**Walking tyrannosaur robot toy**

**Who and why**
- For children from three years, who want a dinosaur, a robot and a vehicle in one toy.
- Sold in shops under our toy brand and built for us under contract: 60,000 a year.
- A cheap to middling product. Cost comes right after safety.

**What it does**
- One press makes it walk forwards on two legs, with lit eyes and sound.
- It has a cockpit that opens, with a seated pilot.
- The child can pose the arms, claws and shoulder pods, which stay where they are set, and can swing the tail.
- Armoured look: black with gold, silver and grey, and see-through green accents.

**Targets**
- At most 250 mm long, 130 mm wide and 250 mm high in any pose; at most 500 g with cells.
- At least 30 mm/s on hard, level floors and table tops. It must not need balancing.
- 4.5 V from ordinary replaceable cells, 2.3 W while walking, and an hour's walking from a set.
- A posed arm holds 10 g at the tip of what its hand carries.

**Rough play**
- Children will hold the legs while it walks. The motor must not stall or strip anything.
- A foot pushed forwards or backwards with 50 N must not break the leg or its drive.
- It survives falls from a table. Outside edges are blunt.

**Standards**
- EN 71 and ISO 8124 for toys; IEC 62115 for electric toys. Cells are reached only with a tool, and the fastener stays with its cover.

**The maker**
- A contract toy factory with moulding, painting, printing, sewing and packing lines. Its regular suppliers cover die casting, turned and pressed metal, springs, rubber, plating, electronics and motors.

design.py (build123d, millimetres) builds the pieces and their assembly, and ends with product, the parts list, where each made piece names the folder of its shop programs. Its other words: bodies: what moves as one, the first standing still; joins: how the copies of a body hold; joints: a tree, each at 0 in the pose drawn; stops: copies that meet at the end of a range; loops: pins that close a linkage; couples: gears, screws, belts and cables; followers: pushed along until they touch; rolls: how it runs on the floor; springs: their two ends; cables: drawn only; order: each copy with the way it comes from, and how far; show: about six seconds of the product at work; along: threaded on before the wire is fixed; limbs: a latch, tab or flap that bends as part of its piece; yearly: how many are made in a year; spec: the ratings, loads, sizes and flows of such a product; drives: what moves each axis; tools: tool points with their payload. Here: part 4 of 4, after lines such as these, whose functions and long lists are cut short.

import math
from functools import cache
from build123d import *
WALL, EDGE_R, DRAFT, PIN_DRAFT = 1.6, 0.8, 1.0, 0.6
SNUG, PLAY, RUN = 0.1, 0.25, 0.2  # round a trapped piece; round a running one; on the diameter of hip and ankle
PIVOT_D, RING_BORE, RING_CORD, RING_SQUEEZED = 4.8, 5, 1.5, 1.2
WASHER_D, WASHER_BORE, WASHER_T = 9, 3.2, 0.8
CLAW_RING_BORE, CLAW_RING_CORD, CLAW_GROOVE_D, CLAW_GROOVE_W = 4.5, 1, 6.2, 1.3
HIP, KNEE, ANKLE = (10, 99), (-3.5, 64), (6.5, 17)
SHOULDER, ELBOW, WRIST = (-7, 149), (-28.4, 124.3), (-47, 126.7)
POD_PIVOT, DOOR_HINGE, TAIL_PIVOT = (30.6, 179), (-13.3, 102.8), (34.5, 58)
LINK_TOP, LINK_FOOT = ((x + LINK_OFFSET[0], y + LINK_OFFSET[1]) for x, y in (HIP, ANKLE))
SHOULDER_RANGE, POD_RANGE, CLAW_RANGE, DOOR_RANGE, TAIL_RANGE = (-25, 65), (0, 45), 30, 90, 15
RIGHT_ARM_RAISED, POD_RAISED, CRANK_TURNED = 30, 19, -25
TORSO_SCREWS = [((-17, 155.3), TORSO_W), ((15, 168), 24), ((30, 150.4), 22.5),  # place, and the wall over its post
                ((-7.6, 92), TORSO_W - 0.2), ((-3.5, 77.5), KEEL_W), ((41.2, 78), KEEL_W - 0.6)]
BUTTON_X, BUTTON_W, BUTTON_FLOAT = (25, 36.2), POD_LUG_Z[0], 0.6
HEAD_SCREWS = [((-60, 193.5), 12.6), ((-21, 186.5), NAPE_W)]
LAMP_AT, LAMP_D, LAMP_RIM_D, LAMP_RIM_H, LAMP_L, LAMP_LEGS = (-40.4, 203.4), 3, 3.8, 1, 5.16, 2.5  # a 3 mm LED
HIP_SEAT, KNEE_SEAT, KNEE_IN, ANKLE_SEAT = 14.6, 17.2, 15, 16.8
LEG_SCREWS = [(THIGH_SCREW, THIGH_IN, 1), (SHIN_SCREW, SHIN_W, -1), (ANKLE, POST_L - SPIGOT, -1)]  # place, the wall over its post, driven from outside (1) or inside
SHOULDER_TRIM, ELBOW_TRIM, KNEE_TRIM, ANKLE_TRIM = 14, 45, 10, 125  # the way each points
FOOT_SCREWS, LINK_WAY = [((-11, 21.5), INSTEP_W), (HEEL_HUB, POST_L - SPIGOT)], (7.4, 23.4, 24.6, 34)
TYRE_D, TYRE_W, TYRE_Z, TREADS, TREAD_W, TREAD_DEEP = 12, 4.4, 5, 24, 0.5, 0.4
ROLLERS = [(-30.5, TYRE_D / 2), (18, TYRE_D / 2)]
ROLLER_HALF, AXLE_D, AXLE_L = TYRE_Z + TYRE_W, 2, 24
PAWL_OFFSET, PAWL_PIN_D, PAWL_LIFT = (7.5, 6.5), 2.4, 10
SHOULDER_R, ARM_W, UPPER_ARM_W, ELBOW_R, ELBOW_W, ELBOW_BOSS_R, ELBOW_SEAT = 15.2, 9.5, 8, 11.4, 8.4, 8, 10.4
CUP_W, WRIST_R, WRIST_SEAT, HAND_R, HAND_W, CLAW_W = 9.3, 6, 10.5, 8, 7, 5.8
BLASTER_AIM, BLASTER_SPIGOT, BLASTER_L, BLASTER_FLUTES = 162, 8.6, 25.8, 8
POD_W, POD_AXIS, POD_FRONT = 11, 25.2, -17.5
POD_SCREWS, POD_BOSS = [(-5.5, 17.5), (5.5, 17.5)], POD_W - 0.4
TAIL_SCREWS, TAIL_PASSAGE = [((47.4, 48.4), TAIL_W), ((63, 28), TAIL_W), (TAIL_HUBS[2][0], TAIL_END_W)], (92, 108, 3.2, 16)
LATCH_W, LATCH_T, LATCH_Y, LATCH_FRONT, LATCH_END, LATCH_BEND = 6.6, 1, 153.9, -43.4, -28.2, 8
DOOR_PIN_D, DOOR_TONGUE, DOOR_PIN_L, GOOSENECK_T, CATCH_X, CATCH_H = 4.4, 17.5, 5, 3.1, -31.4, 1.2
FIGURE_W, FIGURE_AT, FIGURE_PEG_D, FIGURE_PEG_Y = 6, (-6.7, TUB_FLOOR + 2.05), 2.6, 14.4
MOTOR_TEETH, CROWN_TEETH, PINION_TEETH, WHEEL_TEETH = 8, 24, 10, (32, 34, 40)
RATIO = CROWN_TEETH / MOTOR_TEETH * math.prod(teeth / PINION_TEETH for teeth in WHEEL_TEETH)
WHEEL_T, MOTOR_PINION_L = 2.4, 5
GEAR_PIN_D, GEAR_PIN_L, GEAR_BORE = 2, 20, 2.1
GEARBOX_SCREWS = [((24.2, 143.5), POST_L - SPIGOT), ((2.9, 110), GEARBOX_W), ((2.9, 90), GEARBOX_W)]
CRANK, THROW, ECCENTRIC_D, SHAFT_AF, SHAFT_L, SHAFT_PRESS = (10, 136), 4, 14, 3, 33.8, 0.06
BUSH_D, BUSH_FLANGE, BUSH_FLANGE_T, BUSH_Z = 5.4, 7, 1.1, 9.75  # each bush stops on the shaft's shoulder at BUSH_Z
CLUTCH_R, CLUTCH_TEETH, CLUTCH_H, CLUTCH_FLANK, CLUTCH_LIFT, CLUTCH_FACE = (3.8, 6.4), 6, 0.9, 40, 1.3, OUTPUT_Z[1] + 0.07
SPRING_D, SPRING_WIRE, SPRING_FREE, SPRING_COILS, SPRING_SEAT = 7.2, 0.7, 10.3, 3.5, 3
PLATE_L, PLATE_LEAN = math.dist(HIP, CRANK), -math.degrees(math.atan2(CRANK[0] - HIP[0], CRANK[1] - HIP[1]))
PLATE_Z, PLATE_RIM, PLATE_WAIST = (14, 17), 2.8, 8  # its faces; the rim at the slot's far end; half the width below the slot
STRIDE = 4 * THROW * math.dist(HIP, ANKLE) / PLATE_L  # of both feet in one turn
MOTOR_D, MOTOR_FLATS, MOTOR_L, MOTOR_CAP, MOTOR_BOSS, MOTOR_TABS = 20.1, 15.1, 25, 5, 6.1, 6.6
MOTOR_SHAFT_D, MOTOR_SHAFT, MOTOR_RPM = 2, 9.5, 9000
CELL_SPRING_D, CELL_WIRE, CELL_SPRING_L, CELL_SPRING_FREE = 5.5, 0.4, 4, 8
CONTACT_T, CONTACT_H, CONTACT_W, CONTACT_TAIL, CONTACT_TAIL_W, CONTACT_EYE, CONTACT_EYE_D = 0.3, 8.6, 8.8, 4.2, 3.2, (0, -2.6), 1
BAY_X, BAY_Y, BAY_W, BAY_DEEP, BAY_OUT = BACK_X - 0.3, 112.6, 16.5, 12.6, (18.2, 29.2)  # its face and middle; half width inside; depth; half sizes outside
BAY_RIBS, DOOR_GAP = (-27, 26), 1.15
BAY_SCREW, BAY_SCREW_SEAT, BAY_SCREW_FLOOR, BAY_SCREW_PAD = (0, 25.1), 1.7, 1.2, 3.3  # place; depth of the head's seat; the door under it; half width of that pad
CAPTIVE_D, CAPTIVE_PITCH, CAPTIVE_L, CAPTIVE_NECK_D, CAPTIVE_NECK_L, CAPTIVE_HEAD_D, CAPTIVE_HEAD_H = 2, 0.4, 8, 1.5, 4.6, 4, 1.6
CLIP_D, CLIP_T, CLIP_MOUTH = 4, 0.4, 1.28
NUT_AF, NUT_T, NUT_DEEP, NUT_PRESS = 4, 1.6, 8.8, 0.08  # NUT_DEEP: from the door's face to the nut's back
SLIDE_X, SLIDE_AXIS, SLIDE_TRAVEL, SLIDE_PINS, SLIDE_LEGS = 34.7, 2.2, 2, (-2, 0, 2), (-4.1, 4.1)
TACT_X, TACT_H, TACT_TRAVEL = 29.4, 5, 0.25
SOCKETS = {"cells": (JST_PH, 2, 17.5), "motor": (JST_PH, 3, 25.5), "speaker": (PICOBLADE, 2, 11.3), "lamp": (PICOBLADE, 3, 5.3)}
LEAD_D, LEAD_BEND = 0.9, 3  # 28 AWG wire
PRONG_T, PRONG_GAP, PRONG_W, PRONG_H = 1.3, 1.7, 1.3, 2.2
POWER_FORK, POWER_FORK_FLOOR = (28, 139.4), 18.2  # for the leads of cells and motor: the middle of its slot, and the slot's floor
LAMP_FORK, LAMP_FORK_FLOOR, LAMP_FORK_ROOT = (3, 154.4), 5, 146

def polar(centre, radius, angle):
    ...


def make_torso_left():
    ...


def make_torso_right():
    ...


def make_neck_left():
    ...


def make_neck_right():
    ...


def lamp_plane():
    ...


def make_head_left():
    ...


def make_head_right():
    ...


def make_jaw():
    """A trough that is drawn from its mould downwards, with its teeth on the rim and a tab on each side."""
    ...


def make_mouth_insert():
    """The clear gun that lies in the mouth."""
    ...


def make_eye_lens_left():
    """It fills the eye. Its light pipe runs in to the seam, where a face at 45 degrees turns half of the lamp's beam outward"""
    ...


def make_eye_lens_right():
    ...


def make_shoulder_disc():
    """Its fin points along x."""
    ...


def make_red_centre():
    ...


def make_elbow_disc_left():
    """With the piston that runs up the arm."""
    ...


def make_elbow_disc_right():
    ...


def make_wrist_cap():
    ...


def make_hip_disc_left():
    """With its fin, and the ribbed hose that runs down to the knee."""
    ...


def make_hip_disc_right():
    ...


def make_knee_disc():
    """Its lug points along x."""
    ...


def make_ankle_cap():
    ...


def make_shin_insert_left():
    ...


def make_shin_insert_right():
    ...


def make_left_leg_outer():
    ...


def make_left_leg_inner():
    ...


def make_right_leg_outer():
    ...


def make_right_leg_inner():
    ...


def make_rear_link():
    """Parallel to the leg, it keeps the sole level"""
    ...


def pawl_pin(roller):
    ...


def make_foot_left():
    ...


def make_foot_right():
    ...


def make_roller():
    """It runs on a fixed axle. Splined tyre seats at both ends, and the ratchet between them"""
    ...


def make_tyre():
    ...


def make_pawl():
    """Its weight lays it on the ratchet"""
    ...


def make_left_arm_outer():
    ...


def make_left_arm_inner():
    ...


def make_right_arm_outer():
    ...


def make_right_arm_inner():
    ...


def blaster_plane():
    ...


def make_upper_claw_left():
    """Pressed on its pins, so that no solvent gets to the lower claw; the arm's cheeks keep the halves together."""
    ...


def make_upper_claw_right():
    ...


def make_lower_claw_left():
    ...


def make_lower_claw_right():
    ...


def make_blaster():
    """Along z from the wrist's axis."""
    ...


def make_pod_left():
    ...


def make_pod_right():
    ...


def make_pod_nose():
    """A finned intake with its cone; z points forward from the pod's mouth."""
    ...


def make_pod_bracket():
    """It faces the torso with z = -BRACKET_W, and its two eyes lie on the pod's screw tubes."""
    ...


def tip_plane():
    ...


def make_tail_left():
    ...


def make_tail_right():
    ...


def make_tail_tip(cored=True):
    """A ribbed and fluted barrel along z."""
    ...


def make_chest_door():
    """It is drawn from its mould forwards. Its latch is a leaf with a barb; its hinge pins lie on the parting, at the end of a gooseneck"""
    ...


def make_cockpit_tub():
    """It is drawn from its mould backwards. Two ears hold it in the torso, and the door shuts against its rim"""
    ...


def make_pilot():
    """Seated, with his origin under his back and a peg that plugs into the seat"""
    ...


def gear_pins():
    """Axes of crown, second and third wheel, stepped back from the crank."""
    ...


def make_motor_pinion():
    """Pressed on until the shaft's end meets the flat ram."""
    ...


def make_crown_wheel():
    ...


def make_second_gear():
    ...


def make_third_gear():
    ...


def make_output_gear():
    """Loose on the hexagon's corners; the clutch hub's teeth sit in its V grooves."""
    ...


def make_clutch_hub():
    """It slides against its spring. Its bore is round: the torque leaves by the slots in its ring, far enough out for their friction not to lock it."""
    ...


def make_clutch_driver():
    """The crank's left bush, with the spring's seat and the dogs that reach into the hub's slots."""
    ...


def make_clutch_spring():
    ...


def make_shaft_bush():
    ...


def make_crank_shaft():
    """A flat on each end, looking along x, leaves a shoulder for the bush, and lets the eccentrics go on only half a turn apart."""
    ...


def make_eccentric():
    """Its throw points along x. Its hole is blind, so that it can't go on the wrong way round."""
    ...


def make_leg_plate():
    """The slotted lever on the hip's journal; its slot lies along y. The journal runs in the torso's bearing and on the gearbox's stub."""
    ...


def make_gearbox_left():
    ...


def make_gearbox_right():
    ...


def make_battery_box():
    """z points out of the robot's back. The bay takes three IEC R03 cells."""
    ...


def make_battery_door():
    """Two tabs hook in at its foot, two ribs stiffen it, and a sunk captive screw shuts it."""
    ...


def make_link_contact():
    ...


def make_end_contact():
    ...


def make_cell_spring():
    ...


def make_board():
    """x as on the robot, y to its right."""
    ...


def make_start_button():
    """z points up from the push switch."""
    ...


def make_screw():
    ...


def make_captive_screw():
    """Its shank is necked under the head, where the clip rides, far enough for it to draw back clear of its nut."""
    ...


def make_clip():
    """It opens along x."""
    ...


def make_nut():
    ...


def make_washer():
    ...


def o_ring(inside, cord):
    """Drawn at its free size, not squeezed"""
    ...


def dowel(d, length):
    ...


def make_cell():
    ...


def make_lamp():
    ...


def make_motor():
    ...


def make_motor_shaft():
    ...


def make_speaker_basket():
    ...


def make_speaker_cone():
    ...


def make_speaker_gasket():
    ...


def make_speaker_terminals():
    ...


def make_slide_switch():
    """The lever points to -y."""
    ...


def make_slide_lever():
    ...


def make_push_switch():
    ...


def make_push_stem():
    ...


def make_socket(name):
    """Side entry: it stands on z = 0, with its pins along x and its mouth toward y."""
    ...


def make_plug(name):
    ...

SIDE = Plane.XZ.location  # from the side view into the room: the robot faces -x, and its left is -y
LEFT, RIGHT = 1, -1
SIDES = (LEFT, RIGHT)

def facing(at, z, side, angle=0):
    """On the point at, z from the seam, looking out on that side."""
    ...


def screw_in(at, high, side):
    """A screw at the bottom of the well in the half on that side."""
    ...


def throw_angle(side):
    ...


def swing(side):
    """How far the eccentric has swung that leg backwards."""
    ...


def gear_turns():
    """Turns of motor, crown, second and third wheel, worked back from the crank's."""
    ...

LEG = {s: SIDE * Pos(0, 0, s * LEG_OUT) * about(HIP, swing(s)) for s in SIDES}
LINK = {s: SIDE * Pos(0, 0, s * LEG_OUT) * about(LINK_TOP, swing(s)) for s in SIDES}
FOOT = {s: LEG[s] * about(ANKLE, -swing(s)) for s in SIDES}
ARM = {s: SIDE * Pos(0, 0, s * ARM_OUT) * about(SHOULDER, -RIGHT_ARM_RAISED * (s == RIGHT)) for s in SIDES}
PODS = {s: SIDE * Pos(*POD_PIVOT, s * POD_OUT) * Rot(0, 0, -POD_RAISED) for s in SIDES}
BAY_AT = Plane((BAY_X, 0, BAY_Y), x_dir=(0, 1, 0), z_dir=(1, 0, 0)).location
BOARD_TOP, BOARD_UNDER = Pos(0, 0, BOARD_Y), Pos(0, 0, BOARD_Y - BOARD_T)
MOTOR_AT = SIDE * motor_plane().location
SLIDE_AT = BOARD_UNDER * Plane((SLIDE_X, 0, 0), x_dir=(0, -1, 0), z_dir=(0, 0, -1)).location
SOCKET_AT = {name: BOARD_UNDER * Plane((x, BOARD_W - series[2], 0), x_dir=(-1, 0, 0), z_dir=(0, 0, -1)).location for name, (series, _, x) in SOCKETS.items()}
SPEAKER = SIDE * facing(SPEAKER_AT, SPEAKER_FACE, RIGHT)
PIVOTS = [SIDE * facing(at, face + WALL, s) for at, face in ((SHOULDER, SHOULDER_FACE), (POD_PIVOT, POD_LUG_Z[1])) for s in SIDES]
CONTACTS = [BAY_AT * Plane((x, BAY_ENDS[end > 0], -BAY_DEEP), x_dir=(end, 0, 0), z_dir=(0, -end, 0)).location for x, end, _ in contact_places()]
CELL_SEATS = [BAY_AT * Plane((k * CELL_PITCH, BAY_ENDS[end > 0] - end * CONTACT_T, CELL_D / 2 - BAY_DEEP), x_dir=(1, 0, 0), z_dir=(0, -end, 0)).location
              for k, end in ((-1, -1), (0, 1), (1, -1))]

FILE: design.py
if __name__ == "__main__":
    screw, washer, ring, claw_ring = make_screw(), make_washer(), o_ring(RING_BORE, RING_CORD), o_ring(CLAW_RING_BORE, CLAW_RING_CORD)
    roller, tyre, pawl, link, plate = make_roller(), make_tyre(), make_pawl(), make_rear_link(), make_leg_plate()
    foot_left, foot_right, insert_left, insert_right = make_foot_left(), make_foot_right(), make_shin_insert_left(), make_shin_insert_right()
    upper_left, upper_right, lower_left, lower_right = make_upper_claw_left(), make_upper_claw_right(), make_lower_claw_left(), make_lower_claw_right()
    pod_left, pod_right, nose, bracket, blaster = make_pod_left(), make_pod_right(), make_pod_nose(), make_pod_bracket(), make_blaster()
    shoulder_disc, red_centre, wrist_cap, knee_disc, ankle_cap = make_shoulder_disc(), make_red_centre(), make_wrist_cap(), make_knee_disc(), make_ankle_cap()
    eccentric, gear_pin, axle = make_eccentric(), dowel(GEAR_PIN_D, GEAR_PIN_L), dowel(AXLE_D, AXLE_L)
    link_contact, end_contact, cell_spring, cell = make_link_contact(), make_end_contact(), make_cell_spring(), make_cell()
    crank, pins, turns = SIDE * Pos(*CRANK) * Rot(0, 0, throw_angle(LEFT)), gear_pins(), gear_turns()
    rollers = [FOOT[s] * Pos(*at) for s in SIDES for at in ROLLERS]
    assembly = Compound(children=[
        SIDE * make_torso_left(),  # Torso left-1
        SIDE * make_torso_right(),  # Torso right-1
        *[SIDE * screw_in(at, high, RIGHT) * screw for at, high in TORSO_SCREWS],  # Torso screw
        SIDE * make_neck_left(),  # Neck left-1
        SIDE * make_neck_right(),  # Neck right-1
        SIDE * make_head_left(),  # Head left-1
        SIDE * make_head_right(),  # Head right-1
        *[SIDE * screw_in(at, high, RIGHT) * screw for at, high in HEAD_SCREWS],  # Head screw
        SIDE * make_jaw(),  # Jaw-1
        SIDE * make_mouth_insert(),  # Mouth insert-1
        SIDE * make_eye_lens_left(),  # Eye lens left-1
        SIDE * make_eye_lens_right(),  # Eye lens right-1
        SIDE * lamp_plane().location * make_lamp(),  # Eye lamp-1
        SIDE * make_chest_door(),  # Chest door-1
        SIDE * make_cockpit_tub(),  # Cockpit tub-1
        SIDE * Pos(*FIGURE_AT) * make_pilot(),  # Pilot-1
        SIDE * make_tail_left(),  # Tail left-1
        SIDE * make_tail_right(),  # Tail right-1
        SIDE * tip_plane().location * make_tail_tip(),  # Tail tip-1
        *[SIDE * screw_in(at, high, RIGHT) * screw for at, high in TAIL_SCREWS],  # Tail screw
        LEG[LEFT] * make_left_leg_outer(),  # Left leg outer-1
        LEG[LEFT] * make_left_leg_inner(),  # Left leg inner-1
        LEG[RIGHT] * make_right_leg_outer(),  # Right leg outer-1
        LEG[RIGHT] * make_right_leg_inner(),  # Right leg inner-1
        *[LEG[s] * insert_left for s in SIDES],  # Shin insert left
        *[LEG[s] * insert_right for s in SIDES],  # Shin insert right
        *[LEG[s] * screw_in(at, high, s * way) * screw for s in SIDES for at, high, way in LEG_SCREWS],  # Leg screw
        *[LEG[s] * facing(HIP, WALL, s) * screw for s in SIDES],  # Hip screw
        LEG[LEFT] * make_hip_disc_left(),  # Hip disc left-1
        LEG[RIGHT] * make_hip_disc_right(),  # Hip disc right-1
        *[LEG[s] * facing(KNEE, KNEE_SEAT, s, KNEE_TRIM) * knee_disc for s in SIDES],  # Knee disc
        *[LEG[s] * facing(ANKLE, ANKLE_SEAT, s, ANKLE_TRIM) * ankle_cap for s in SIDES],  # Ankle cap
        *[SIDE * Pos(*HIP) * Rot(0, 0, PLATE_LEAN + swing(s)) * Rot(0, 180 * (s == RIGHT), 0) * plate for s in SIDES],  # Leg plate
        *[LINK[s] * link for s in SIDES],  # Rear link
        *[FOOT[s] * foot_left for s in SIDES],  # Foot left
        *[FOOT[s] * foot_right for s in SIDES],  # Foot right
        *[FOOT[s] * screw_in(at, high, RIGHT) * screw for s in SIDES for at, high in FOOT_SCREWS],  # Foot screw
        *[place * roller for place in rollers],  # Roller
        *[place * Pos(0, 0, -AXLE_L / 2) * axle for place in rollers],  # Axle
        *[place * facing((0, 0), TYRE_Z, t) * tyre for place in rollers for t in SIDES],  # Tyre
        *[place * Pos(*PAWL_OFFSET) * pawl for place in rollers],  # Pawl
        ARM[LEFT] * make_left_arm_outer(),  # Left arm outer-1
        ARM[LEFT] * make_left_arm_inner(),  # Left arm inner-1
        ARM[RIGHT] * make_right_arm_outer(),  # Right arm outer-1
        ARM[RIGHT] * make_right_arm_inner(),  # Right arm inner-1
        *[ARM[s] * place * screw for s in SIDES for place in (screw_in(ELBOW, ELBOW_SEAT, -s), facing(WRIST, HAND_W + SNUG + WALL, -s))],  # Arm screw
        *[ARM[s] * upper_left for s in SIDES],  # Upper claw left
        *[ARM[s] * upper_right for s in SIDES],  # Upper claw right
        *[ARM[s] * lower_left for s in SIDES],  # Lower claw left
        *[ARM[s] * lower_right for s in SIDES],  # Lower claw right
        *[ARM[s] * Pos(*WRIST) * claw_ring for s in SIDES],  # Claw ring
        *[ARM[s] * blaster_plane().location * blaster for s in SIDES],  # Blaster
        *[ARM[s] * facing(SHOULDER, ARM_W, s, SHOULDER_TRIM) * shoulder_disc for s in SIDES],  # Shoulder disc
        *[ARM[s] * facing(SHOULDER, ARM_W, s) * red_centre for s in SIDES],  # Red centre
        ARM[LEFT] * make_elbow_disc_left(),  # Elbow disc left-1
        ARM[RIGHT] * make_elbow_disc_right(),  # Elbow disc right-1
        *[ARM[s] * facing(WRIST, WRIST_SEAT, s) * wrist_cap for s in SIDES],  # Wrist cap
        *[PODS[s] * pod_left for s in SIDES],  # Pod left
        *[PODS[s] * pod_right for s in SIDES],  # Pod right
        *[PODS[s] * Plane((POD_FRONT, POD_AXIS, 0), x_dir=(0, 1, 0), z_dir=(-1, 0, 0)).location * nose for s in SIDES],  # Pod nose
        *[PODS[s] * Rot(0, 180 * (s == RIGHT), 0) * bracket for s in SIDES],  # Pod bracket
        *[PODS[s] * screw_in(at, POD_BOSS, RIGHT) * screw for s in SIDES for at in POD_SCREWS],  # Pod screw
        *[place * Pos(0, 0, RING_SQUEEZED / 2) * ring for place in PIVOTS],  # Friction ring
        *[place * Pos(0, 0, RING_SQUEEZED) * washer for place in PIVOTS],  # Pivot washer
        *[place * Pos(0, 0, RING_SQUEEZED + WASHER_T) * screw for place in PIVOTS],  # Pivot screw
        SIDE * make_gearbox_left(),  # Gearbox left-1
        SIDE * make_gearbox_right(),  # Gearbox right-1
        *[SIDE * screw_in(at, high, RIGHT) * screw for at, high in GEARBOX_SCREWS],  # Gearbox screw
        *[SIDE * Pos(*at, -GEAR_PIN_L / 2) * gear_pin for at in pins],  # Gear pin
        MOTOR_AT * make_motor(),  # Motor-1
        MOTOR_AT * make_motor_shaft(),  # Motor shaft-1
        MOTOR_AT * Pos(0, 0, MOTOR_SHAFT - MOTOR_PINION_L) * Rot(0, 0, turns[0]) * make_motor_pinion(),  # Motor pinion-1
        SIDE * Pos(*pins[0]) * Rot(0, 0, turns[1]) * make_crown_wheel(),  # Crown wheel-1
        SIDE * Pos(*pins[1]) * Rot(0, 0, turns[2]) * make_second_gear(),  # Second gear-1
        SIDE * Pos(*pins[2]) * Rot(0, 0, turns[3]) * make_third_gear(),  # Third gear-1
        crank * make_output_gear(),  # Output gear-1
        crank * make_clutch_hub(),  # Clutch hub-1
        crank * Pos(0, 0, SPRING_SEAT) * make_clutch_spring(),  # Clutch spring-1
        crank * Rot(0, 0, 90) * make_crank_shaft(),  # Crank shaft-1
        crank * make_clutch_driver(),  # Clutch driver-1
        crank * Rot(0, 180, 0) * make_shaft_bush(),  # Shaft bush-1
        *[crank * Rot(0, 180 * (s == RIGHT), 0) * eccentric for s in SIDES],  # Eccentric
        BAY_AT * make_battery_box(),  # Battery box-1
        BAY_AT * make_battery_door(),  # Battery door-1
        BAY_AT * Pos(*BAY_SCREW, -BAY_SCREW_SEAT) * make_captive_screw(),  # Door screw-1
        BAY_AT * Pos(*BAY_SCREW, -BAY_SCREW_SEAT - BAY_SCREW_FLOOR - CLIP_T - SNUG) * make_clip(),  # Door clip-1
        BAY_AT * Pos(*BAY_SCREW, -NUT_DEEP) * make_nut(),  # Door nut-1
        *[place * link_contact for place in CONTACTS[:2]],  # Link contact
        *[place * end_contact for place in CONTACTS[2:]],  # End contact
        *[place * cell_spring for place in CELL_SEATS],  # Cell spring
        *[place * Pos(0, 0, CELL_SPRING_L) * cell for place in CELL_SEATS],  # Cell
        BOARD_UNDER * make_board(),  # Board-1
        SLIDE_AT * make_slide_switch(),  # Power switch-1
        SLIDE_AT * make_slide_lever(),  # Power lever-1
        BOARD_TOP * Pos(TACT_X, 0) * Rot(0, 0, 90) * make_push_switch(),  # Push switch-1
        BOARD_TOP * Pos(TACT_X, 0) * make_push_stem(),  # Push stem-1
        BOARD_TOP * Pos(sum(BUTTON_X) / 2, 0, TACT_H) * make_start_button(),  # Start button-1
        SOCKET_AT["cells"] * make_socket("cells"),  # Cells socket-1
        SOCKET_AT["motor"] * make_socket("motor"),  # Motor socket-1
        SOCKET_AT["speaker"] * make_socket("speaker"),  # Speaker socket-1
        SOCKET_AT["lamp"] * make_socket("lamp"),  # Lamp socket-1
        SOCKET_AT["cells"] * make_plug("cells"),  # Cells plug-1
        SOCKET_AT["motor"] * make_plug("motor"),  # Motor plug-1
        SOCKET_AT["speaker"] * make_plug("speaker"),  # Speaker plug-1
        SOCKET_AT["lamp"] * make_plug("lamp"),  # Lamp plug-1
        SPEAKER * make_speaker_basket(),  # Speaker basket-1
        SPEAKER * make_speaker_cone(),  # Speaker cone-1
        SPEAKER * make_speaker_gasket(),  # Speaker gasket-1
        SPEAKER * make_speaker_terminals(),  # Speaker terminals-1
    ])


# ---------------------------------------------------------------- the product

BLACK, GOLD, SILVER, GREY, GREEN, NATURAL = "#111114 plastic", "#d3cda0 paint", "#c4c6cb paint", "#67676b plastic", "#0fa866 clear plastic", "#f1efe6 plastic"
MADE = {  # material and finish: pieces
    ("ABS", BLACK): ["Torso left", "Torso right", "Head left", "Head right", "Tail left", "Tail right", "Left leg outer", "Left leg inner", "Right leg outer",
                     "Right leg inner", "Ankle cap", "Foot left", "Foot right", "Left arm outer", "Left arm inner", "Right arm outer", "Right arm inner",
                     "Battery box", "Battery door", "Start button", "Gearbox left", "Gearbox right"],
    ("ABS", GOLD): ["Neck left", "Neck right", "Jaw", "Shin insert left", "Shin insert right", "Hip disc left", "Hip disc right", "Knee disc",
                    "Shoulder disc", "Elbow disc left", "Elbow disc right", "Wrist cap"],
    ("ABS", SILVER): ["Upper claw left", "Upper claw right", "Lower claw left", "Lower claw right"],
    ("ABS", GREY): ["Pod left", "Pod right", "Pod nose", "Pod bracket", "Cockpit tub"],
    ("ABS", GREEN): ["Chest door", "Blaster", "Mouth insert", "Eye lens left", "Eye lens right"],  # its clear grade, MABS
    ("ABS", "#d8201c plastic"): ["Red centre"],
    ("ABS", "chrome"): ["Tail tip"],
    ("PVC", "#b9bcc2 plastic"): ["Pilot"],  # its soft grade for figures
    ("acetal (POM)", NATURAL): ["Motor pinion", "Crown wheel", "Second gear", "Third gear", "Output gear", "Clutch hub", "Clutch driver", "Shaft bush", "Eccentric"],
    ("acetal (POM)", BLACK): ["Roller", "Pawl", "Rear link", "Leg plate"],
    ("rubber NR", "black rubber"): ["Tyre"],
    ("free-cutting steel 11SMnPb30", "zinc steel"): ["Crank shaft"],
    ("spring steel", "steel"): ["Clutch spring"],
    ("spring steel", "nickel"): ["Cell spring"],
    ("steel DC01", "nickel"): ["Link contact", "End contact"],
    ("FR4", "green"): ["Board"],
}
SLIDE_SWITCH, PUSH_SWITCH = "slide switch SPDT, 8.6 x 4.4, 2 mm travel, lever 4, right angle", "tactile switch 6 x 6 x 5, surface mount, 1.6 N"
MOTOR, LOUDSPEAKER = f"small brushed DC motor 130, knurled shaft, 4.5 V, {MOTOR_RPM} rpm at 0.8 mN m, 0.4 A", "small loudspeaker 28 x 5, 8 ohm, 0.5 W"

BOUGHT = {
    **{f"{name} screw": {"bought": "TAPPING 2.3x8"} for name in ("Torso", "Head", "Tail", "Leg", "Hip", "Foot", "Arm", "Pod", "Gearbox")},
    "Door screw": {"bought": "captive pan head screw M2x8, cross recess, shank necked to 1.5", "material": "steel", "finish": "zinc steel", "grams": 0.2,
                   "threads": [{"male": True, "d": CAPTIVE_D, "pitch": CAPTIVE_PITCH, "from": [0, 0, -CAPTIVE_NECK_L], "to": [0, 0, -CAPTIVE_L]}]},
    "Door clip": {"bought": "DIN6799 1.5"},
    "Door nut": {"bought": "ISO4032 M2"},
    "Pivot screw": {"bought": "TAPPING 2.3x8", "finish": "blackened steel"},
    "Pivot washer": {"bought": "large or penny washer ISO7093 M3, 9 x 0.8", "material": "steel", "finish": "blackened steel", "grams": 0.35},
    "Friction ring": {"bought": "ORING 5x1.5"},
    "Claw ring": {"bought": "ORING 4.5x1"},
    "Gear pin": {"bought": "ISO2338 2x20"},
    "Axle": {"bought": "ISO2338 2x24"},
    "Cell": {"bought": "CELL AAA"},
    "Eye lamp": {"bought": "LED 3"},
    "Motor": {"bought": MOTOR, "material": "steel", "finish": "zinc steel", "grams": 16.6},
    "Motor shaft": {"bought": MOTOR, "material": "steel", "finish": "steel", "grams": 0.27},
    "Speaker basket": {"bought": LOUDSPEAKER, "material": "zinc steel", "finish": "zinc steel", "grams": 5.2},
    "Speaker cone": {"bought": LOUDSPEAKER, "material": "paper or polyester film", "finish": "black", "grams": 0.16, "flexible": True},
    "Speaker gasket": {"bought": LOUDSPEAKER, "material": "grey board", "finish": "grey", "grams": 0.08},
    "Speaker terminals": {"bought": LOUDSPEAKER, "material": "epoxy board with solder pads", "finish": "green", "grams": 0.03},
    "Power switch": {"bought": SLIDE_SWITCH, "material": "zinc steel", "finish": "zinc steel", "grams": 0.37},
    "Power lever": {"bought": SLIDE_SWITCH, "material": "pom", "finish": "black plastic", "grams": 0.04},
    "Push switch": {"bought": PUSH_SWITCH, "material": "pa6", "finish": "black plastic", "grams": 0.25},
    "Push stem": {"bought": PUSH_SWITCH, "material": "pom", "finish": "grey plastic", "grams": 0.03},
    **{name: {"bought": sold, "material": "pa6", "finish": "white plastic", "grams": grams} for name, sold, grams in (
        ("Cells socket", "JST PH board socket S2B-PH-K, side entry, 2 poles, 2 A", 0.15), ("Cells plug", "JST PH plug PHR-2, 2 poles, 2 A", 0.1),
        ("Motor socket", "JST PH board socket S3B-PH-K, side entry, 3 poles, 2 A", 0.2), ("Motor plug", "JST PH plug PHR-3, 3 poles, 2 A", 0.14),
        ("Speaker socket", "Molex PicoBlade board socket 53048-0210, side entry, 2 poles, 1 A", 0.07), ("Speaker plug", "Molex PicoBlade plug 51021-0200, 2 poles, 1 A", 0.04),
        ("Lamp socket", "Molex PicoBlade board socket 53048-0310, side entry, 3 poles, 1 A", 0.09), ("Lamp plug", "Molex PicoBlade plug 51021-0300, 3 poles, 1 A", 0.05))},
}
NAMED, NUMBER = {LEFT: "left", RIGHT: "right"}, {LEFT: 1, RIGHT: 2}
ACROSS, UP, DOWN, FORWARD, BACKWARD = [0, -1, 0], [0, 0, 1], [0, 0, -1], [-1, 0, 0], [1, 0, 0]
SOCKET_COPIES, PLUG_COPIES = ([f"{name.title()} {part}-1" for name in SOCKETS] for part in ("socket", "plug"))
SPRUNG = {"Link contact-1": ("Cell spring-1", UP), "Link contact-2": ("Cell spring-2", DOWN), "End contact-2": ("Cell spring-3", UP)}
ROLLER_OF = {f"{NAMED[s]} {end}": (2 * NUMBER[s] - 1 + k, s, at) for s in SIDES for k, (end, at) in enumerate(zip(("front", "rear"), ROLLERS))}


def spot(place, *point):
    return [round(v, 3) for v in (place * Pos(*point)).position]


def way(place, *direction):
    return [round(b - a, 4) for a, b in zip(place.position, (place * Pos(*direction)).position)]


def copies(name, count, group=1):
    """The names of the first, second or later group of count copies."""
    return [f"{name}-{k + 1}" for k in range(count * (group - 1), count * group)]


def halves(name, number):
    return [f"{name} {half}-{number}" for half in ("left", "right")]


def hinge(name, on, at, span=None, axis=ACROSS, moves=None, **more):
    return {"name": name, "type": "hinge", "on": on, "moves": moves or name, "at": at, "axis": axis, **({"range": list(span)} if span else {}), **more}


def slide(name, on, at, axis, travel, **more):
    return {"name": name, "type": "slide", "on": on, "moves": name, "at": at, "axis": axis, "range": [0, travel], **more}


def stop(joint, at, *pair):
    return {"joint": joint, "at": at, "between": list(pair)}


def put(names, side, travel=30, **more):
    """A step of the order, from the robot's left or right, or from any direction."""
    return {"put": [names] if isinstance(names, str) else names, "from": [0, -side, 0] if side in SIDES else side, "travel": travel, **more}


def stack(*names, side=RIGHT, travel=30):
    """Steps that follow one another from the same side."""
    return [put(name, side, travel) for name in names]


def group(name, first, *steps):
    return {"group": name, "steps": [{"put": [first]}, *steps]}


def lead(finish, *points, start):
    """A wire on the body through those points, which ends in a plug from the robot's right."""
    ways = [start, *((Vector(b) - Vector(p)).normalized() + (Vector(p) - Vector(a)).normalized() for a, p, b in zip(points, points[1:], points[2:])), ACROSS]
    return {"d": LEAD_D, "finish": f"{finish} plastic", "through": [["body", [round(v, 2) for v in p], [round(v, 3) for v in Vector(w).normalized()]] for p, w in zip(points, ways)]}


def pole(name, side, origin=DOWN):
    """The last points of a lead: a quarter turn from that direction into the front (-1) or the rear pole of a plug."""
    (pitch, _, mouth, _, high, _, proud), poles, _ = SOCKETS[name]
    end = Vector(spot(SOCKET_AT[name], -side * pitch * (poles - 1) / 2, mouth + proud, high / 2))
    return [end + Vector(origin) * (LEAD_BEND - u) + Vector(0, v, 0) for u, v in (polar((0, 0), LEAD_BEND, a) for a in (90, 45, 0))]


def power_fork(side, layer):
    """The points of a lead on both faces of the fork on the gearbox's side: in front (-1) or behind, in the lower (0) or the upper layer."""
    x, y = POWER_FORK[0] + side * (PRONG_GAP - LEAD_D) / 2, POWER_FORK_FLOOR + (layer + 0.5) * LEAD_D
    return [(x, y, POWER_FORK[1] + k * PRONG_T) for k in (-1, 1)]


def lamp_fork(side):
    """The same in the fork on the gearbox's top: below (-1) or above."""
    return [(LAMP_FORK[0] + k * PRONG_T, LAMP_FORK_FLOOR + LEAD_D, LAMP_FORK[1] + side * (PRONG_GAP - LEAD_D) / 2) for k in (-1, 1)]


# ---- body, drive and controls
bodies = {"body": ["Torso left-1"], "rotor": ["Motor shaft-1", "Motor pinion-1"], "crown": ["Crown wheel-1"], "second gear": ["Second gear-1"], "third gear": ["Third gear-1"],
          "crank": ["Crank shaft-1", "Output gear-1", "Clutch spring-1", "Clutch driver-1", "Shaft bush-1", *copies("Eccentric", 2)], "clutch": ["Clutch hub-1"],
          "door": ["Chest door-1"], "tail": ["Tail left-1", "Tail right-1", "Tail tip-1", *copies("Tail screw", 3)],
          "button": ["Start button-1", "Push stem-1"], "power": ["Power lever-1"]}
joins = [["Neck left-1", "Neck right-1", "glue"], ["Mouth insert-1", "Jaw-1", "glue"], ["Speaker gasket-1", "Torso right-1", "glue"],
         ["Eye lens left-1", "Head left-1", "glue"], ["Eye lens right-1", "Head right-1", "glue"],
         ["Pilot-1", "Cockpit tub-1", "press"], ["Motor pinion-1", "Motor shaft-1", "press"], ["Start button-1", "Push stem-1", "rests"],
         *([name, "Crank shaft-1", "press"] for name in ("Clutch driver-1", "Shaft bush-1", *copies("Eccentric", 2))),
         *([name, "Battery box-1", "press"] for name in (*copies("Link contact", 2), *copies("End contact", 2), "Door nut-1")),
         ["Door clip-1", "Door screw-1", "snap"],
         *([spring, contact, "solder"] for contact, (spring, _) in SPRUNG.items()),
         *([name, "Board-1", "solder"] for name in ("Power switch-1", "Push switch-1", *SOCKET_COPIES)),
         *([*pair, "press"] for pair in zip(PLUG_COPIES, SOCKET_COPIES))]  # a friction lock that is undone by hand
joints = [hinge("crank", "body", spot(SIDE, *CRANK)),
          *(hinge(name, "body", spot(SIDE, *at)) for name, at in zip(("crown", "second gear", "third gear"), gear_pins())),
          hinge("rotor", "body", spot(MOTOR_AT, 0, 0), axis=UP),
          hinge("door", "body", spot(SIDE, *DOOR_HINGE), (0, DOOR_RANGE), after={"latch": LATCH_BEND}, holds_by=["latch", "Torso left-1"]),
          hinge("tail", "body", spot(SIDE, *TAIL_PIVOT), (-TAIL_RANGE, TAIL_RANGE), UP, holds_by="hand"),
          slide("clutch", "crank", spot(SIDE, *CRANK, SPRING_SEAT), ACROSS, CLUTCH_LIFT),
          slide("button", "body", spot(BOARD_TOP, TACT_X, 0, TACT_H), DOWN, TACT_TRAVEL, holds_by=["Push stem-1", "Push switch-1"]),
          slide("power", "body", spot(SLIDE_AT, 0, -2.25, SLIDE_AXIS), way(SLIDE_AT, 1, 0, 0), SLIDE_TRAVEL, holds_by=["Power lever-1", "Power switch-1"])]
stops = [stop("door", 0, "Chest door-1", "Cockpit tub-1"), stop("door", DOOR_RANGE, "Chest door-1", "Torso left-1"),
         *(stop("tail", at, "Tail left-1", "Torso left-1") for at in (-TAIL_RANGE, TAIL_RANGE)),
         stop("clutch", 0, "Clutch hub-1", "Output gear-1"), stop("clutch", CLUTCH_LIFT, "Clutch hub-1", "Clutch driver-1"),
         stop("button", TACT_TRAVEL, "Push stem-1", "Push switch-1"), *(stop("power", at, "Power lever-1", "Power switch-1") for at in (0, SLIDE_TRAVEL))]
couples = [{"follows": "third gear", "drive": "crank", "ratio": -WHEEL_TEETH[2] / PINION_TEETH, "between": ["Third gear-1", "Output gear-1"]},
           {"follows": "second gear", "drive": "third gear", "ratio": -WHEEL_TEETH[1] / PINION_TEETH, "between": ["Second gear-1", "Third gear-1"]},
           {"follows": "crown", "drive": "second gear", "ratio": -WHEEL_TEETH[0] / PINION_TEETH, "between": ["Crown wheel-1", "Second gear-1"]},
           {"follows": "rotor", "drive": "crown", "ratio": -CROWN_TEETH / MOTOR_TEETH, "between": ["Motor pinion-1", "Crown wheel-1"]}]
order = [{"group": "motor", "steps": [{"put": ["Motor-1", "Motor shaft-1"]}, put("Motor pinion-1", UP)]},
         group("crank", "Crank shaft-1", put("Clutch driver-1", LEFT), *stack("Clutch spring-1", "Clutch hub-1", "Output gear-1", "Shaft bush-1")),
         group("gearbox", "Gearbox left-1", *stack(copies("Gear pin", 3), "@motor", "@crank", "Third gear-1", "Crown wheel-1", "Second gear-1"),
               *stack("Gearbox right-1", copies("Gearbox screw", 3)), put("Eccentric-1", LEFT), put("Eccentric-2", RIGHT)),
         group("neck", "Neck left-1", put("Neck right-1", RIGHT)),
         group("jaw", "Jaw-1", put("Mouth insert-1", UP)),
         group("right head", "Head right-1", put("Eye lens right-1", RIGHT)),
         group("head", "Head left-1", put("Eye lens left-1", LEFT), *stack("Eye lamp-1", "@neck", "@jaw", "@right head", copies("Head screw", 2), travel=45)),
         group("tail", "Tail left-1", *stack("Tail tip-1", "Tail right-1", copies("Tail screw", 3))),
         *(group(f"sprung {contact}", contact, put(*spring)) for contact, spring in SPRUNG.items()),  # soldered before they go into the plastic
         group("battery box", "Battery box-1", *stack(*(f"@sprung {contact}" for contact in SPRUNG), "End contact-1", side=BACKWARD), put("Door nut-1", FORWARD)),
         group("board", "Board-1", put(["Push switch-1", "Push stem-1"], UP), *stack(["Power switch-1", "Power lever-1"], SOCKET_COPIES, side=DOWN)),
         group("cockpit", "Cockpit tub-1", *stack("Pilot-1", "Chest door-1", side=FORWARD)),
         group("right torso", "Torso right-1", put([f"Speaker {part}-1" for part in ("basket", "cone", "gasket", "terminals")], LEFT)),
         {"put": ["Torso left-1"]},
         *stack("Leg plate-1", "@gearbox", "@battery box", "@board", "Start button-1", "@cockpit", "@head", "@tail", "Leg plate-2", PLUG_COPIES, travel=70),
         *stack("@right torso", copies("Torso screw", 6), travel=70)]
loops, followers = [], []

# ---- each leg with its foot
for s in SIDES:
    side, n = NAMED[s], NUMBER[s]
    outer, inner = (f"{side.title()} leg {half}-1" for half in ("outer", "inner"))
    foot, insert, trim = halves("Foot", n), halves("Shin insert", n), [f"Hip disc {side}-1", f"Knee disc-{n}", f"Ankle cap-{n}"]
    leg_screws, foot_screws = copies("Leg screw", 3, n), copies("Foot screw", 2, n)
    bodies |= {f"{side} leg": [outer, inner, *insert, *trim, *leg_screws, f"Hip screw-{n}", f"Leg plate-{n}"],
               f"{side} link": [f"Rear link-{n}"], f"{side} foot": [*foot, *foot_screws, *copies("Axle", 2, n)]}
    joins += [[trim[0], outer, "press"], *([*pair, "glue"] for pair in (insert, *((disc, outer) for disc in trim[1:])))]
    joints += [hinge(f"{side} hip", "body", spot(LEG[s], *HIP), moves=f"{side} leg"),
               hinge(f"{side} link", "body", spot(LINK[s], *LINK_TOP)),
               hinge(f"{side} ankle", f"{side} leg", spot(LEG[s], *ANKLE), moves=f"{side} foot")]
    loops += [{"between": [f"{side} leg", "crank"], "type": "slot", "at": spot(SIDE, *polar(CRANK, THROW, throw_angle(s)), s * sum(PLATE_Z) / 2), "axis": ACROSS,
               "along": way(LEG[s], *polar((0, 0), 1, 90 + PLATE_LEAN))},
              {"between": [f"{side} link", f"{side} foot"], "at": spot(FOOT[s], *LINK_FOOT), "axis": ACROSS}]
    wheels = [name for name, (_, own, _) in ROLLER_OF.items() if own == s]
    for name in wheels:
        k, _, at = ROLLER_OF[name]
        tyres = copies("Tyre", 2, k)
        bodies |= {f"{name} roller": [f"Roller-{k}", *tyres], f"{name} pawl": [f"Pawl-{k}"]}
        joins += [[part, f"Roller-{k}", "press"] for part in tyres]
        joints += [hinge(f"{name} roller", f"{side} foot", spot(FOOT[s], *at)), hinge(f"{name} pawl", f"{side} foot", spot(FOOT[s], *pawl_pin(at)), (-PAWL_LIFT, 2))]
        followers.append({"joint": f"{name} pawl", "between": [f"Pawl-{k}", f"Roller-{k}"], "toward": 1})
        order.append(group(f"{name} roller", f"Roller-{k}", put(tyres[0], LEFT), put(tyres[1], RIGHT)))
    order += [group(f"{side} foot", foot[0], *stack(copies("Axle", 2, n), *(f"@{name} roller" for name in wheels), copies("Pawl", 2, n), f"Rear link-{n}", foot[1]),
                    put(foot_screws, RIGHT, 45)),
              group(f"{side} insert", insert[0], put(insert[1], RIGHT)),
              group(f"{side} leg", inner, put(f"@{side} foot", s, 45), put(f"@{side} insert", s), put(outer, s, 45),
                    put(leg_screws[0], s), put(leg_screws[1:], -s, 45), put(trim[1:], s)),
              put(f"@{side} leg", s, 45), put(f"Hip screw-{n}", s), put(trim[0], s)]

# ---- each arm with its hand, and the pod above it
for s in SIDES:
    side, n = NAMED[s], NUMBER[s]
    outer, inner = (f"{side.title()} arm {half}-1" for half in ("outer", "inner"))
    upper, lower, pod = halves("Upper claw", n), halves("Lower claw", n), halves("Pod", n)
    trim, bracket, torso = [f"Shoulder disc-{n}", f"Elbow disc {side}-1", f"Wrist cap-{n}"], f"Pod bracket-{n}", f"Torso {side}-1"
    shoulder, elevation = [end - RIGHT_ARM_RAISED * (s == RIGHT) for end in SHOULDER_RANGE], [end - POD_RAISED for end in POD_RANGE]
    bodies |= {f"{side} arm": [outer, inner, *upper, *trim, *copies("Arm screw", 2, n), f"Blaster-{n}", f"Red centre-{n}"],
               f"{side} claw": [*lower, f"Claw ring-{n}"], f"{side} pod": [*pod, f"Pod nose-{n}", bracket, *copies("Pod screw", 2, n)]}
    joins += [[*pair, "glue"] for pair in (lower, *((disc, outer) for disc in trim[1:]), (f"Blaster-{n}", upper[0]), (f"Red centre-{n}", trim[0]))]
    joins += [[trim[0], outer, "press"], [*upper, "press"]]
    joints += [hinge(f"{side} shoulder", "body", spot(ARM[s], *SHOULDER), shoulder, [0, 1, 0], f"{side} arm", holds_by=[f"Friction ring-{n}", inner]),
               hinge(f"{side} claw", f"{side} arm", spot(ARM[s], *WRIST), (0, CLAW_RANGE), holds_by=[f"Claw ring-{n}", outer]),
               hinge(f"{side} pod", "body", spot(PODS[s], 0, 0), elevation, [0, 1, 0], holds_by=[f"Friction ring-{n + 2}", bracket])]
    stops += [*(stop(f"{side} shoulder", at, inner, torso) for at in shoulder), *(stop(f"{side} pod", at, bracket, torso) for at in elevation),
              *(stop(f"{side} claw", at, lower[0], upper[0]) for at in (0, CLAW_RANGE))]
    order += [group(f"{side} claw", lower[0], *stack(f"Claw ring-{n}", lower[1])),
              group(f"{side} hand", upper[0], *stack(f"@{side} claw", f"Blaster-{n}", upper[1])),
              group(f"{side} arm", outer, *stack(f"@{side} hand", inner, copies("Arm screw", 2, n), side=-s), put(trim[1:], s)),
              *stack(f"@{side} arm", *(f"{name}-{n}" for name in ("Friction ring", "Pivot washer", "Pivot screw", "Shoulder disc", "Red centre")), side=s),
              group(f"{side} pod", pod[0], *stack([bracket, f"Pod nose-{n}"], pod[1], copies("Pod screw", 2, n))),
              *stack(f"@{side} pod", *(f"{name}-{n + 2}" for name in ("Friction ring", "Pivot washer", "Pivot screw")), side=s)]

order += [put(copies("Cell", 3), BACKWARD),
          group("battery door", "Battery door-1", put("Door screw-1", BACKWARD), put("Door clip-1", LEFT, 20)),
          put("@battery door", [0.34, 0, 0.94], 8, turn={"at": spot(BAY_AT, 0, DOOR_GAP - BAY_OUT[1], 0), "axis": [0, 1, 0], "angle": 20})]

tabs = [spot(MOTOR_AT, s * MOTOR_TABS, 1, -MOTOR_L - 2.6) for s in (-1, 1)]
eyes = [spot(place, *CONTACT_EYE, CONTACT_T / 2) for place in CONTACTS[2:]]
NECK_RUN = [(-31, 201), (-27, 193), (-26.2, 184), (-20, 172), (-12, 160), (-6, 155.8)]  # of the lamp's leads
SPEAKER_RUN = [(23.6, 22.4, 143.6), (21.6, 24.6, 148), (17, 24.8, 150.4), (8, 24.8, 150.4), (0.4, 24.8, 150.4), (-3, 24.8, 153.6), (0.4, 24.6, 157)]  # slack, so that the right half lifts off
product = {
    "name": "Walking tyrannosaur robot toy",
    "yearly": 60000,
    "pieces": {**{name: {"folder": name.lower().replace(" ", "_"), "material": material, "finish": finish} for (material, finish), names in MADE.items() for name in names},
               **BOUGHT},
    "bodies": bodies, "joins": joins, "joints": joints, "stops": stops, "loops": loops, "followers": followers, "couples": couples, "order": order,
    "limbs": [{"name": "latch", "of": "Chest door-1", "at": spot(SIDE, LATCH_FRONT + 2.6, LATCH_Y - 0.9), "axis": [0, 1, 0], "range": [0, LATCH_BEND],
               "box": [[LATCH_FRONT + 2.6, LATCH_Y - 2.2, -LATCH_W - 0.4], [LATCH_END + 0.2, LATCH_Y + CATCH_H + 0.3, LATCH_W + 0.4]]}],
    "springs": [{"copy": "Clutch spring-1", "from": ["clutch", spot(SIDE, *CRANK, SPRING_SEAT)], "to": ["crank", spot(SIDE, *CRANK, BUSH_Z)]}],
    "rolls": {"along": FORWARD, "wheels": [[f"{name} roller", f"Tyre-{2 * k}"] for name, (k, _, _) in ROLLER_OF.items()]},
    # 0.8 mN m through 131:1, of which four stages and the bushes pass on 60%. The clutch limits the peak: at a friction of 0.2 its teeth lift the hub
    # with 0.16 N for each N mm and its dogs hold it with 0.04, so that it slips against the spring's 11 N at 0.095 N m (0.066 at 0.1, 0.155 at 0.3; the motor stalls at 0.24)
    "drives": [{"joint": "crank", "by": ["Motor-1", "Motor shaft-1"], "rated": 0.063, "peak": 0.095, "speed": round(6 * MOTOR_RPM / RATIO), "brake": False}],
    "tools": [{"on": "Cockpit tub-1", "at": spot(SIDE, *FIGURE_AT), "payload_kg": 0.01},
              *({"on": f"Blaster-{NUMBER[s]}", "at": spot(ARM[s] * blaster_plane().location, 0, 0, BLASTER_L), "payload_kg": 0.01} for s in SIDES)],
    # One rail: 4.5 V from three AAA cells, socket "cells" (2 A), 0.5 A walking, 0.7 A with the clutch slipping, 1.3 A at the start. It runs through a P-MOSFET
    # that blocks cells put in backwards, a resettable fuse (holds 0.75 A, trips by 1.5), and a second P-MOSFET that the slide switch turns on.
    # Motor 0.4 A, 1.2 A stalled: N-MOSFET with a diode, a resettable fuse of its own (holds 0.5 A, trips by 1), socket "motor" (2 A).
    # Eye lamp 15 mA: chip output and resistor, socket "lamp". Speaker 0.1 A: transistor and 15 ohm, socket "speaker".
    # The push switch on the board lifts the chip's trigger to the rail, and so starts and stops a cycle. There is no brake, encoder or sensor, and no wire crosses a joint.
    "cables": [lead("red", eyes[0], (33, -8.6, 138.6), (33, -3, 139.4), (33, 5, 136), (32.4, 11, 132.6), (30, 15.8, 132), (28, 18.2, 134.8), *power_fork(-1, 0),
                    (25.6, 19.8, 144.6), (21.6, 20.8, 148), (17.6, 21.6, 151.4), *pole("cells", -1), start=UP),
               lead("black", eyes[1], (33.3, 11.4, 97), (32.4, 13.6, 116), (29.6, 17.4, 127), (27.8, 19.2, 134), *power_fork(-1, 1),
                    (25.8, 21, 144.6), (22.2, 21.8, 148.6), (19.2, 22, 151.6), *pole("cells", 1), start=UP),
               lead("yellow", tabs[0], (11.6, 8, 72.2), (13, 12.4, 72.5), (15, 14, 76), (19, 14, 84), (29, 14.4, 94), (31.4, 15.4, 110), (31, 17.4, 128),
                    (29.2, 18.4, 134), *power_fork(1, 0), (26.6, 19.4, 145), (24.2, 20.6, 148.6), (23.5, 21.6, 151.4), *pole("motor", -1), start=[0, 1, 0]),
               lead("blue", tabs[1], (24.4, 8, 72.2), (25.4, 12.4, 72.5), (27, 14, 76), (29.4, 14, 85), (31.6, 14.4, 96), (32.6, 15.6, 110), (31.4, 18.4, 128),
                    (29.2, 19.4, 134), *power_fork(1, 1), (26.8, 20.6, 145), (25.2, 22, 150.6), (26.2, 22, 154.6), *pole("motor", 1)[1:], start=[0, 1, 0]),
               *(lead("white", spot(SPEAKER, s * 1.35, -8.9, -4.3), *((x, y + s * 0.5, z) for x, y, z in SPEAKER_RUN), (6, 23.4 + s * 0.5, 157.6), *pole("speaker", s, FORWARD)[1:], start=UP) for s in (-1, 1)),
               *(lead(colour, spot(SIDE * lamp_plane().location, s * LAMP_LEGS / 2, 0, -4), *((x, -s * 0.7, z) for x, z in NECK_RUN),
                      (-2, 4.2 - s * 0.4, 154.8 + s * 0.4), *lamp_fork(s), (7.6 + s * 0.8, 8 - s * 0.4, 154.2), (9.5 + s * 1.25, 13, 154), (9.5 + s * 1.25, 18.1, 153.9),
                      *pole("lamp", s, (Vector(BACKWARD) + Vector(DOWN)).normalized()), start=BACKWARD) for s, colour in ((-1, "green"), (1, "black")))],
    "show": [{"move": {"button": TACT_TRAVEL}, "seconds": 0.2},
             {"move": {"button": 0}, "light": True, "seconds": 0.2},
             {"move": {"crank": 1080, "roll": 3 * STRIDE}, "seconds": 2.5, "steady": True},
             {"move": {"left shoulder": 50, "right shoulder": -30, "left pod": 24, "right pod": 24, "tail": TAIL_RANGE}, "seconds": 1},
             {"move": {"left claw": CLAW_RANGE, "right claw": CLAW_RANGE, "left pod": -15, "right pod": -15, "tail": -TAIL_RANGE, "latch": LATCH_BEND}, "seconds": 0.8},
             {"move": {"door": DOOR_RANGE, "tail": 0}, "seconds": 1}],
    "spec": {"grams": 425, "size": [None, None, 220], "volts": 4.5, "watts": 2.3},
}
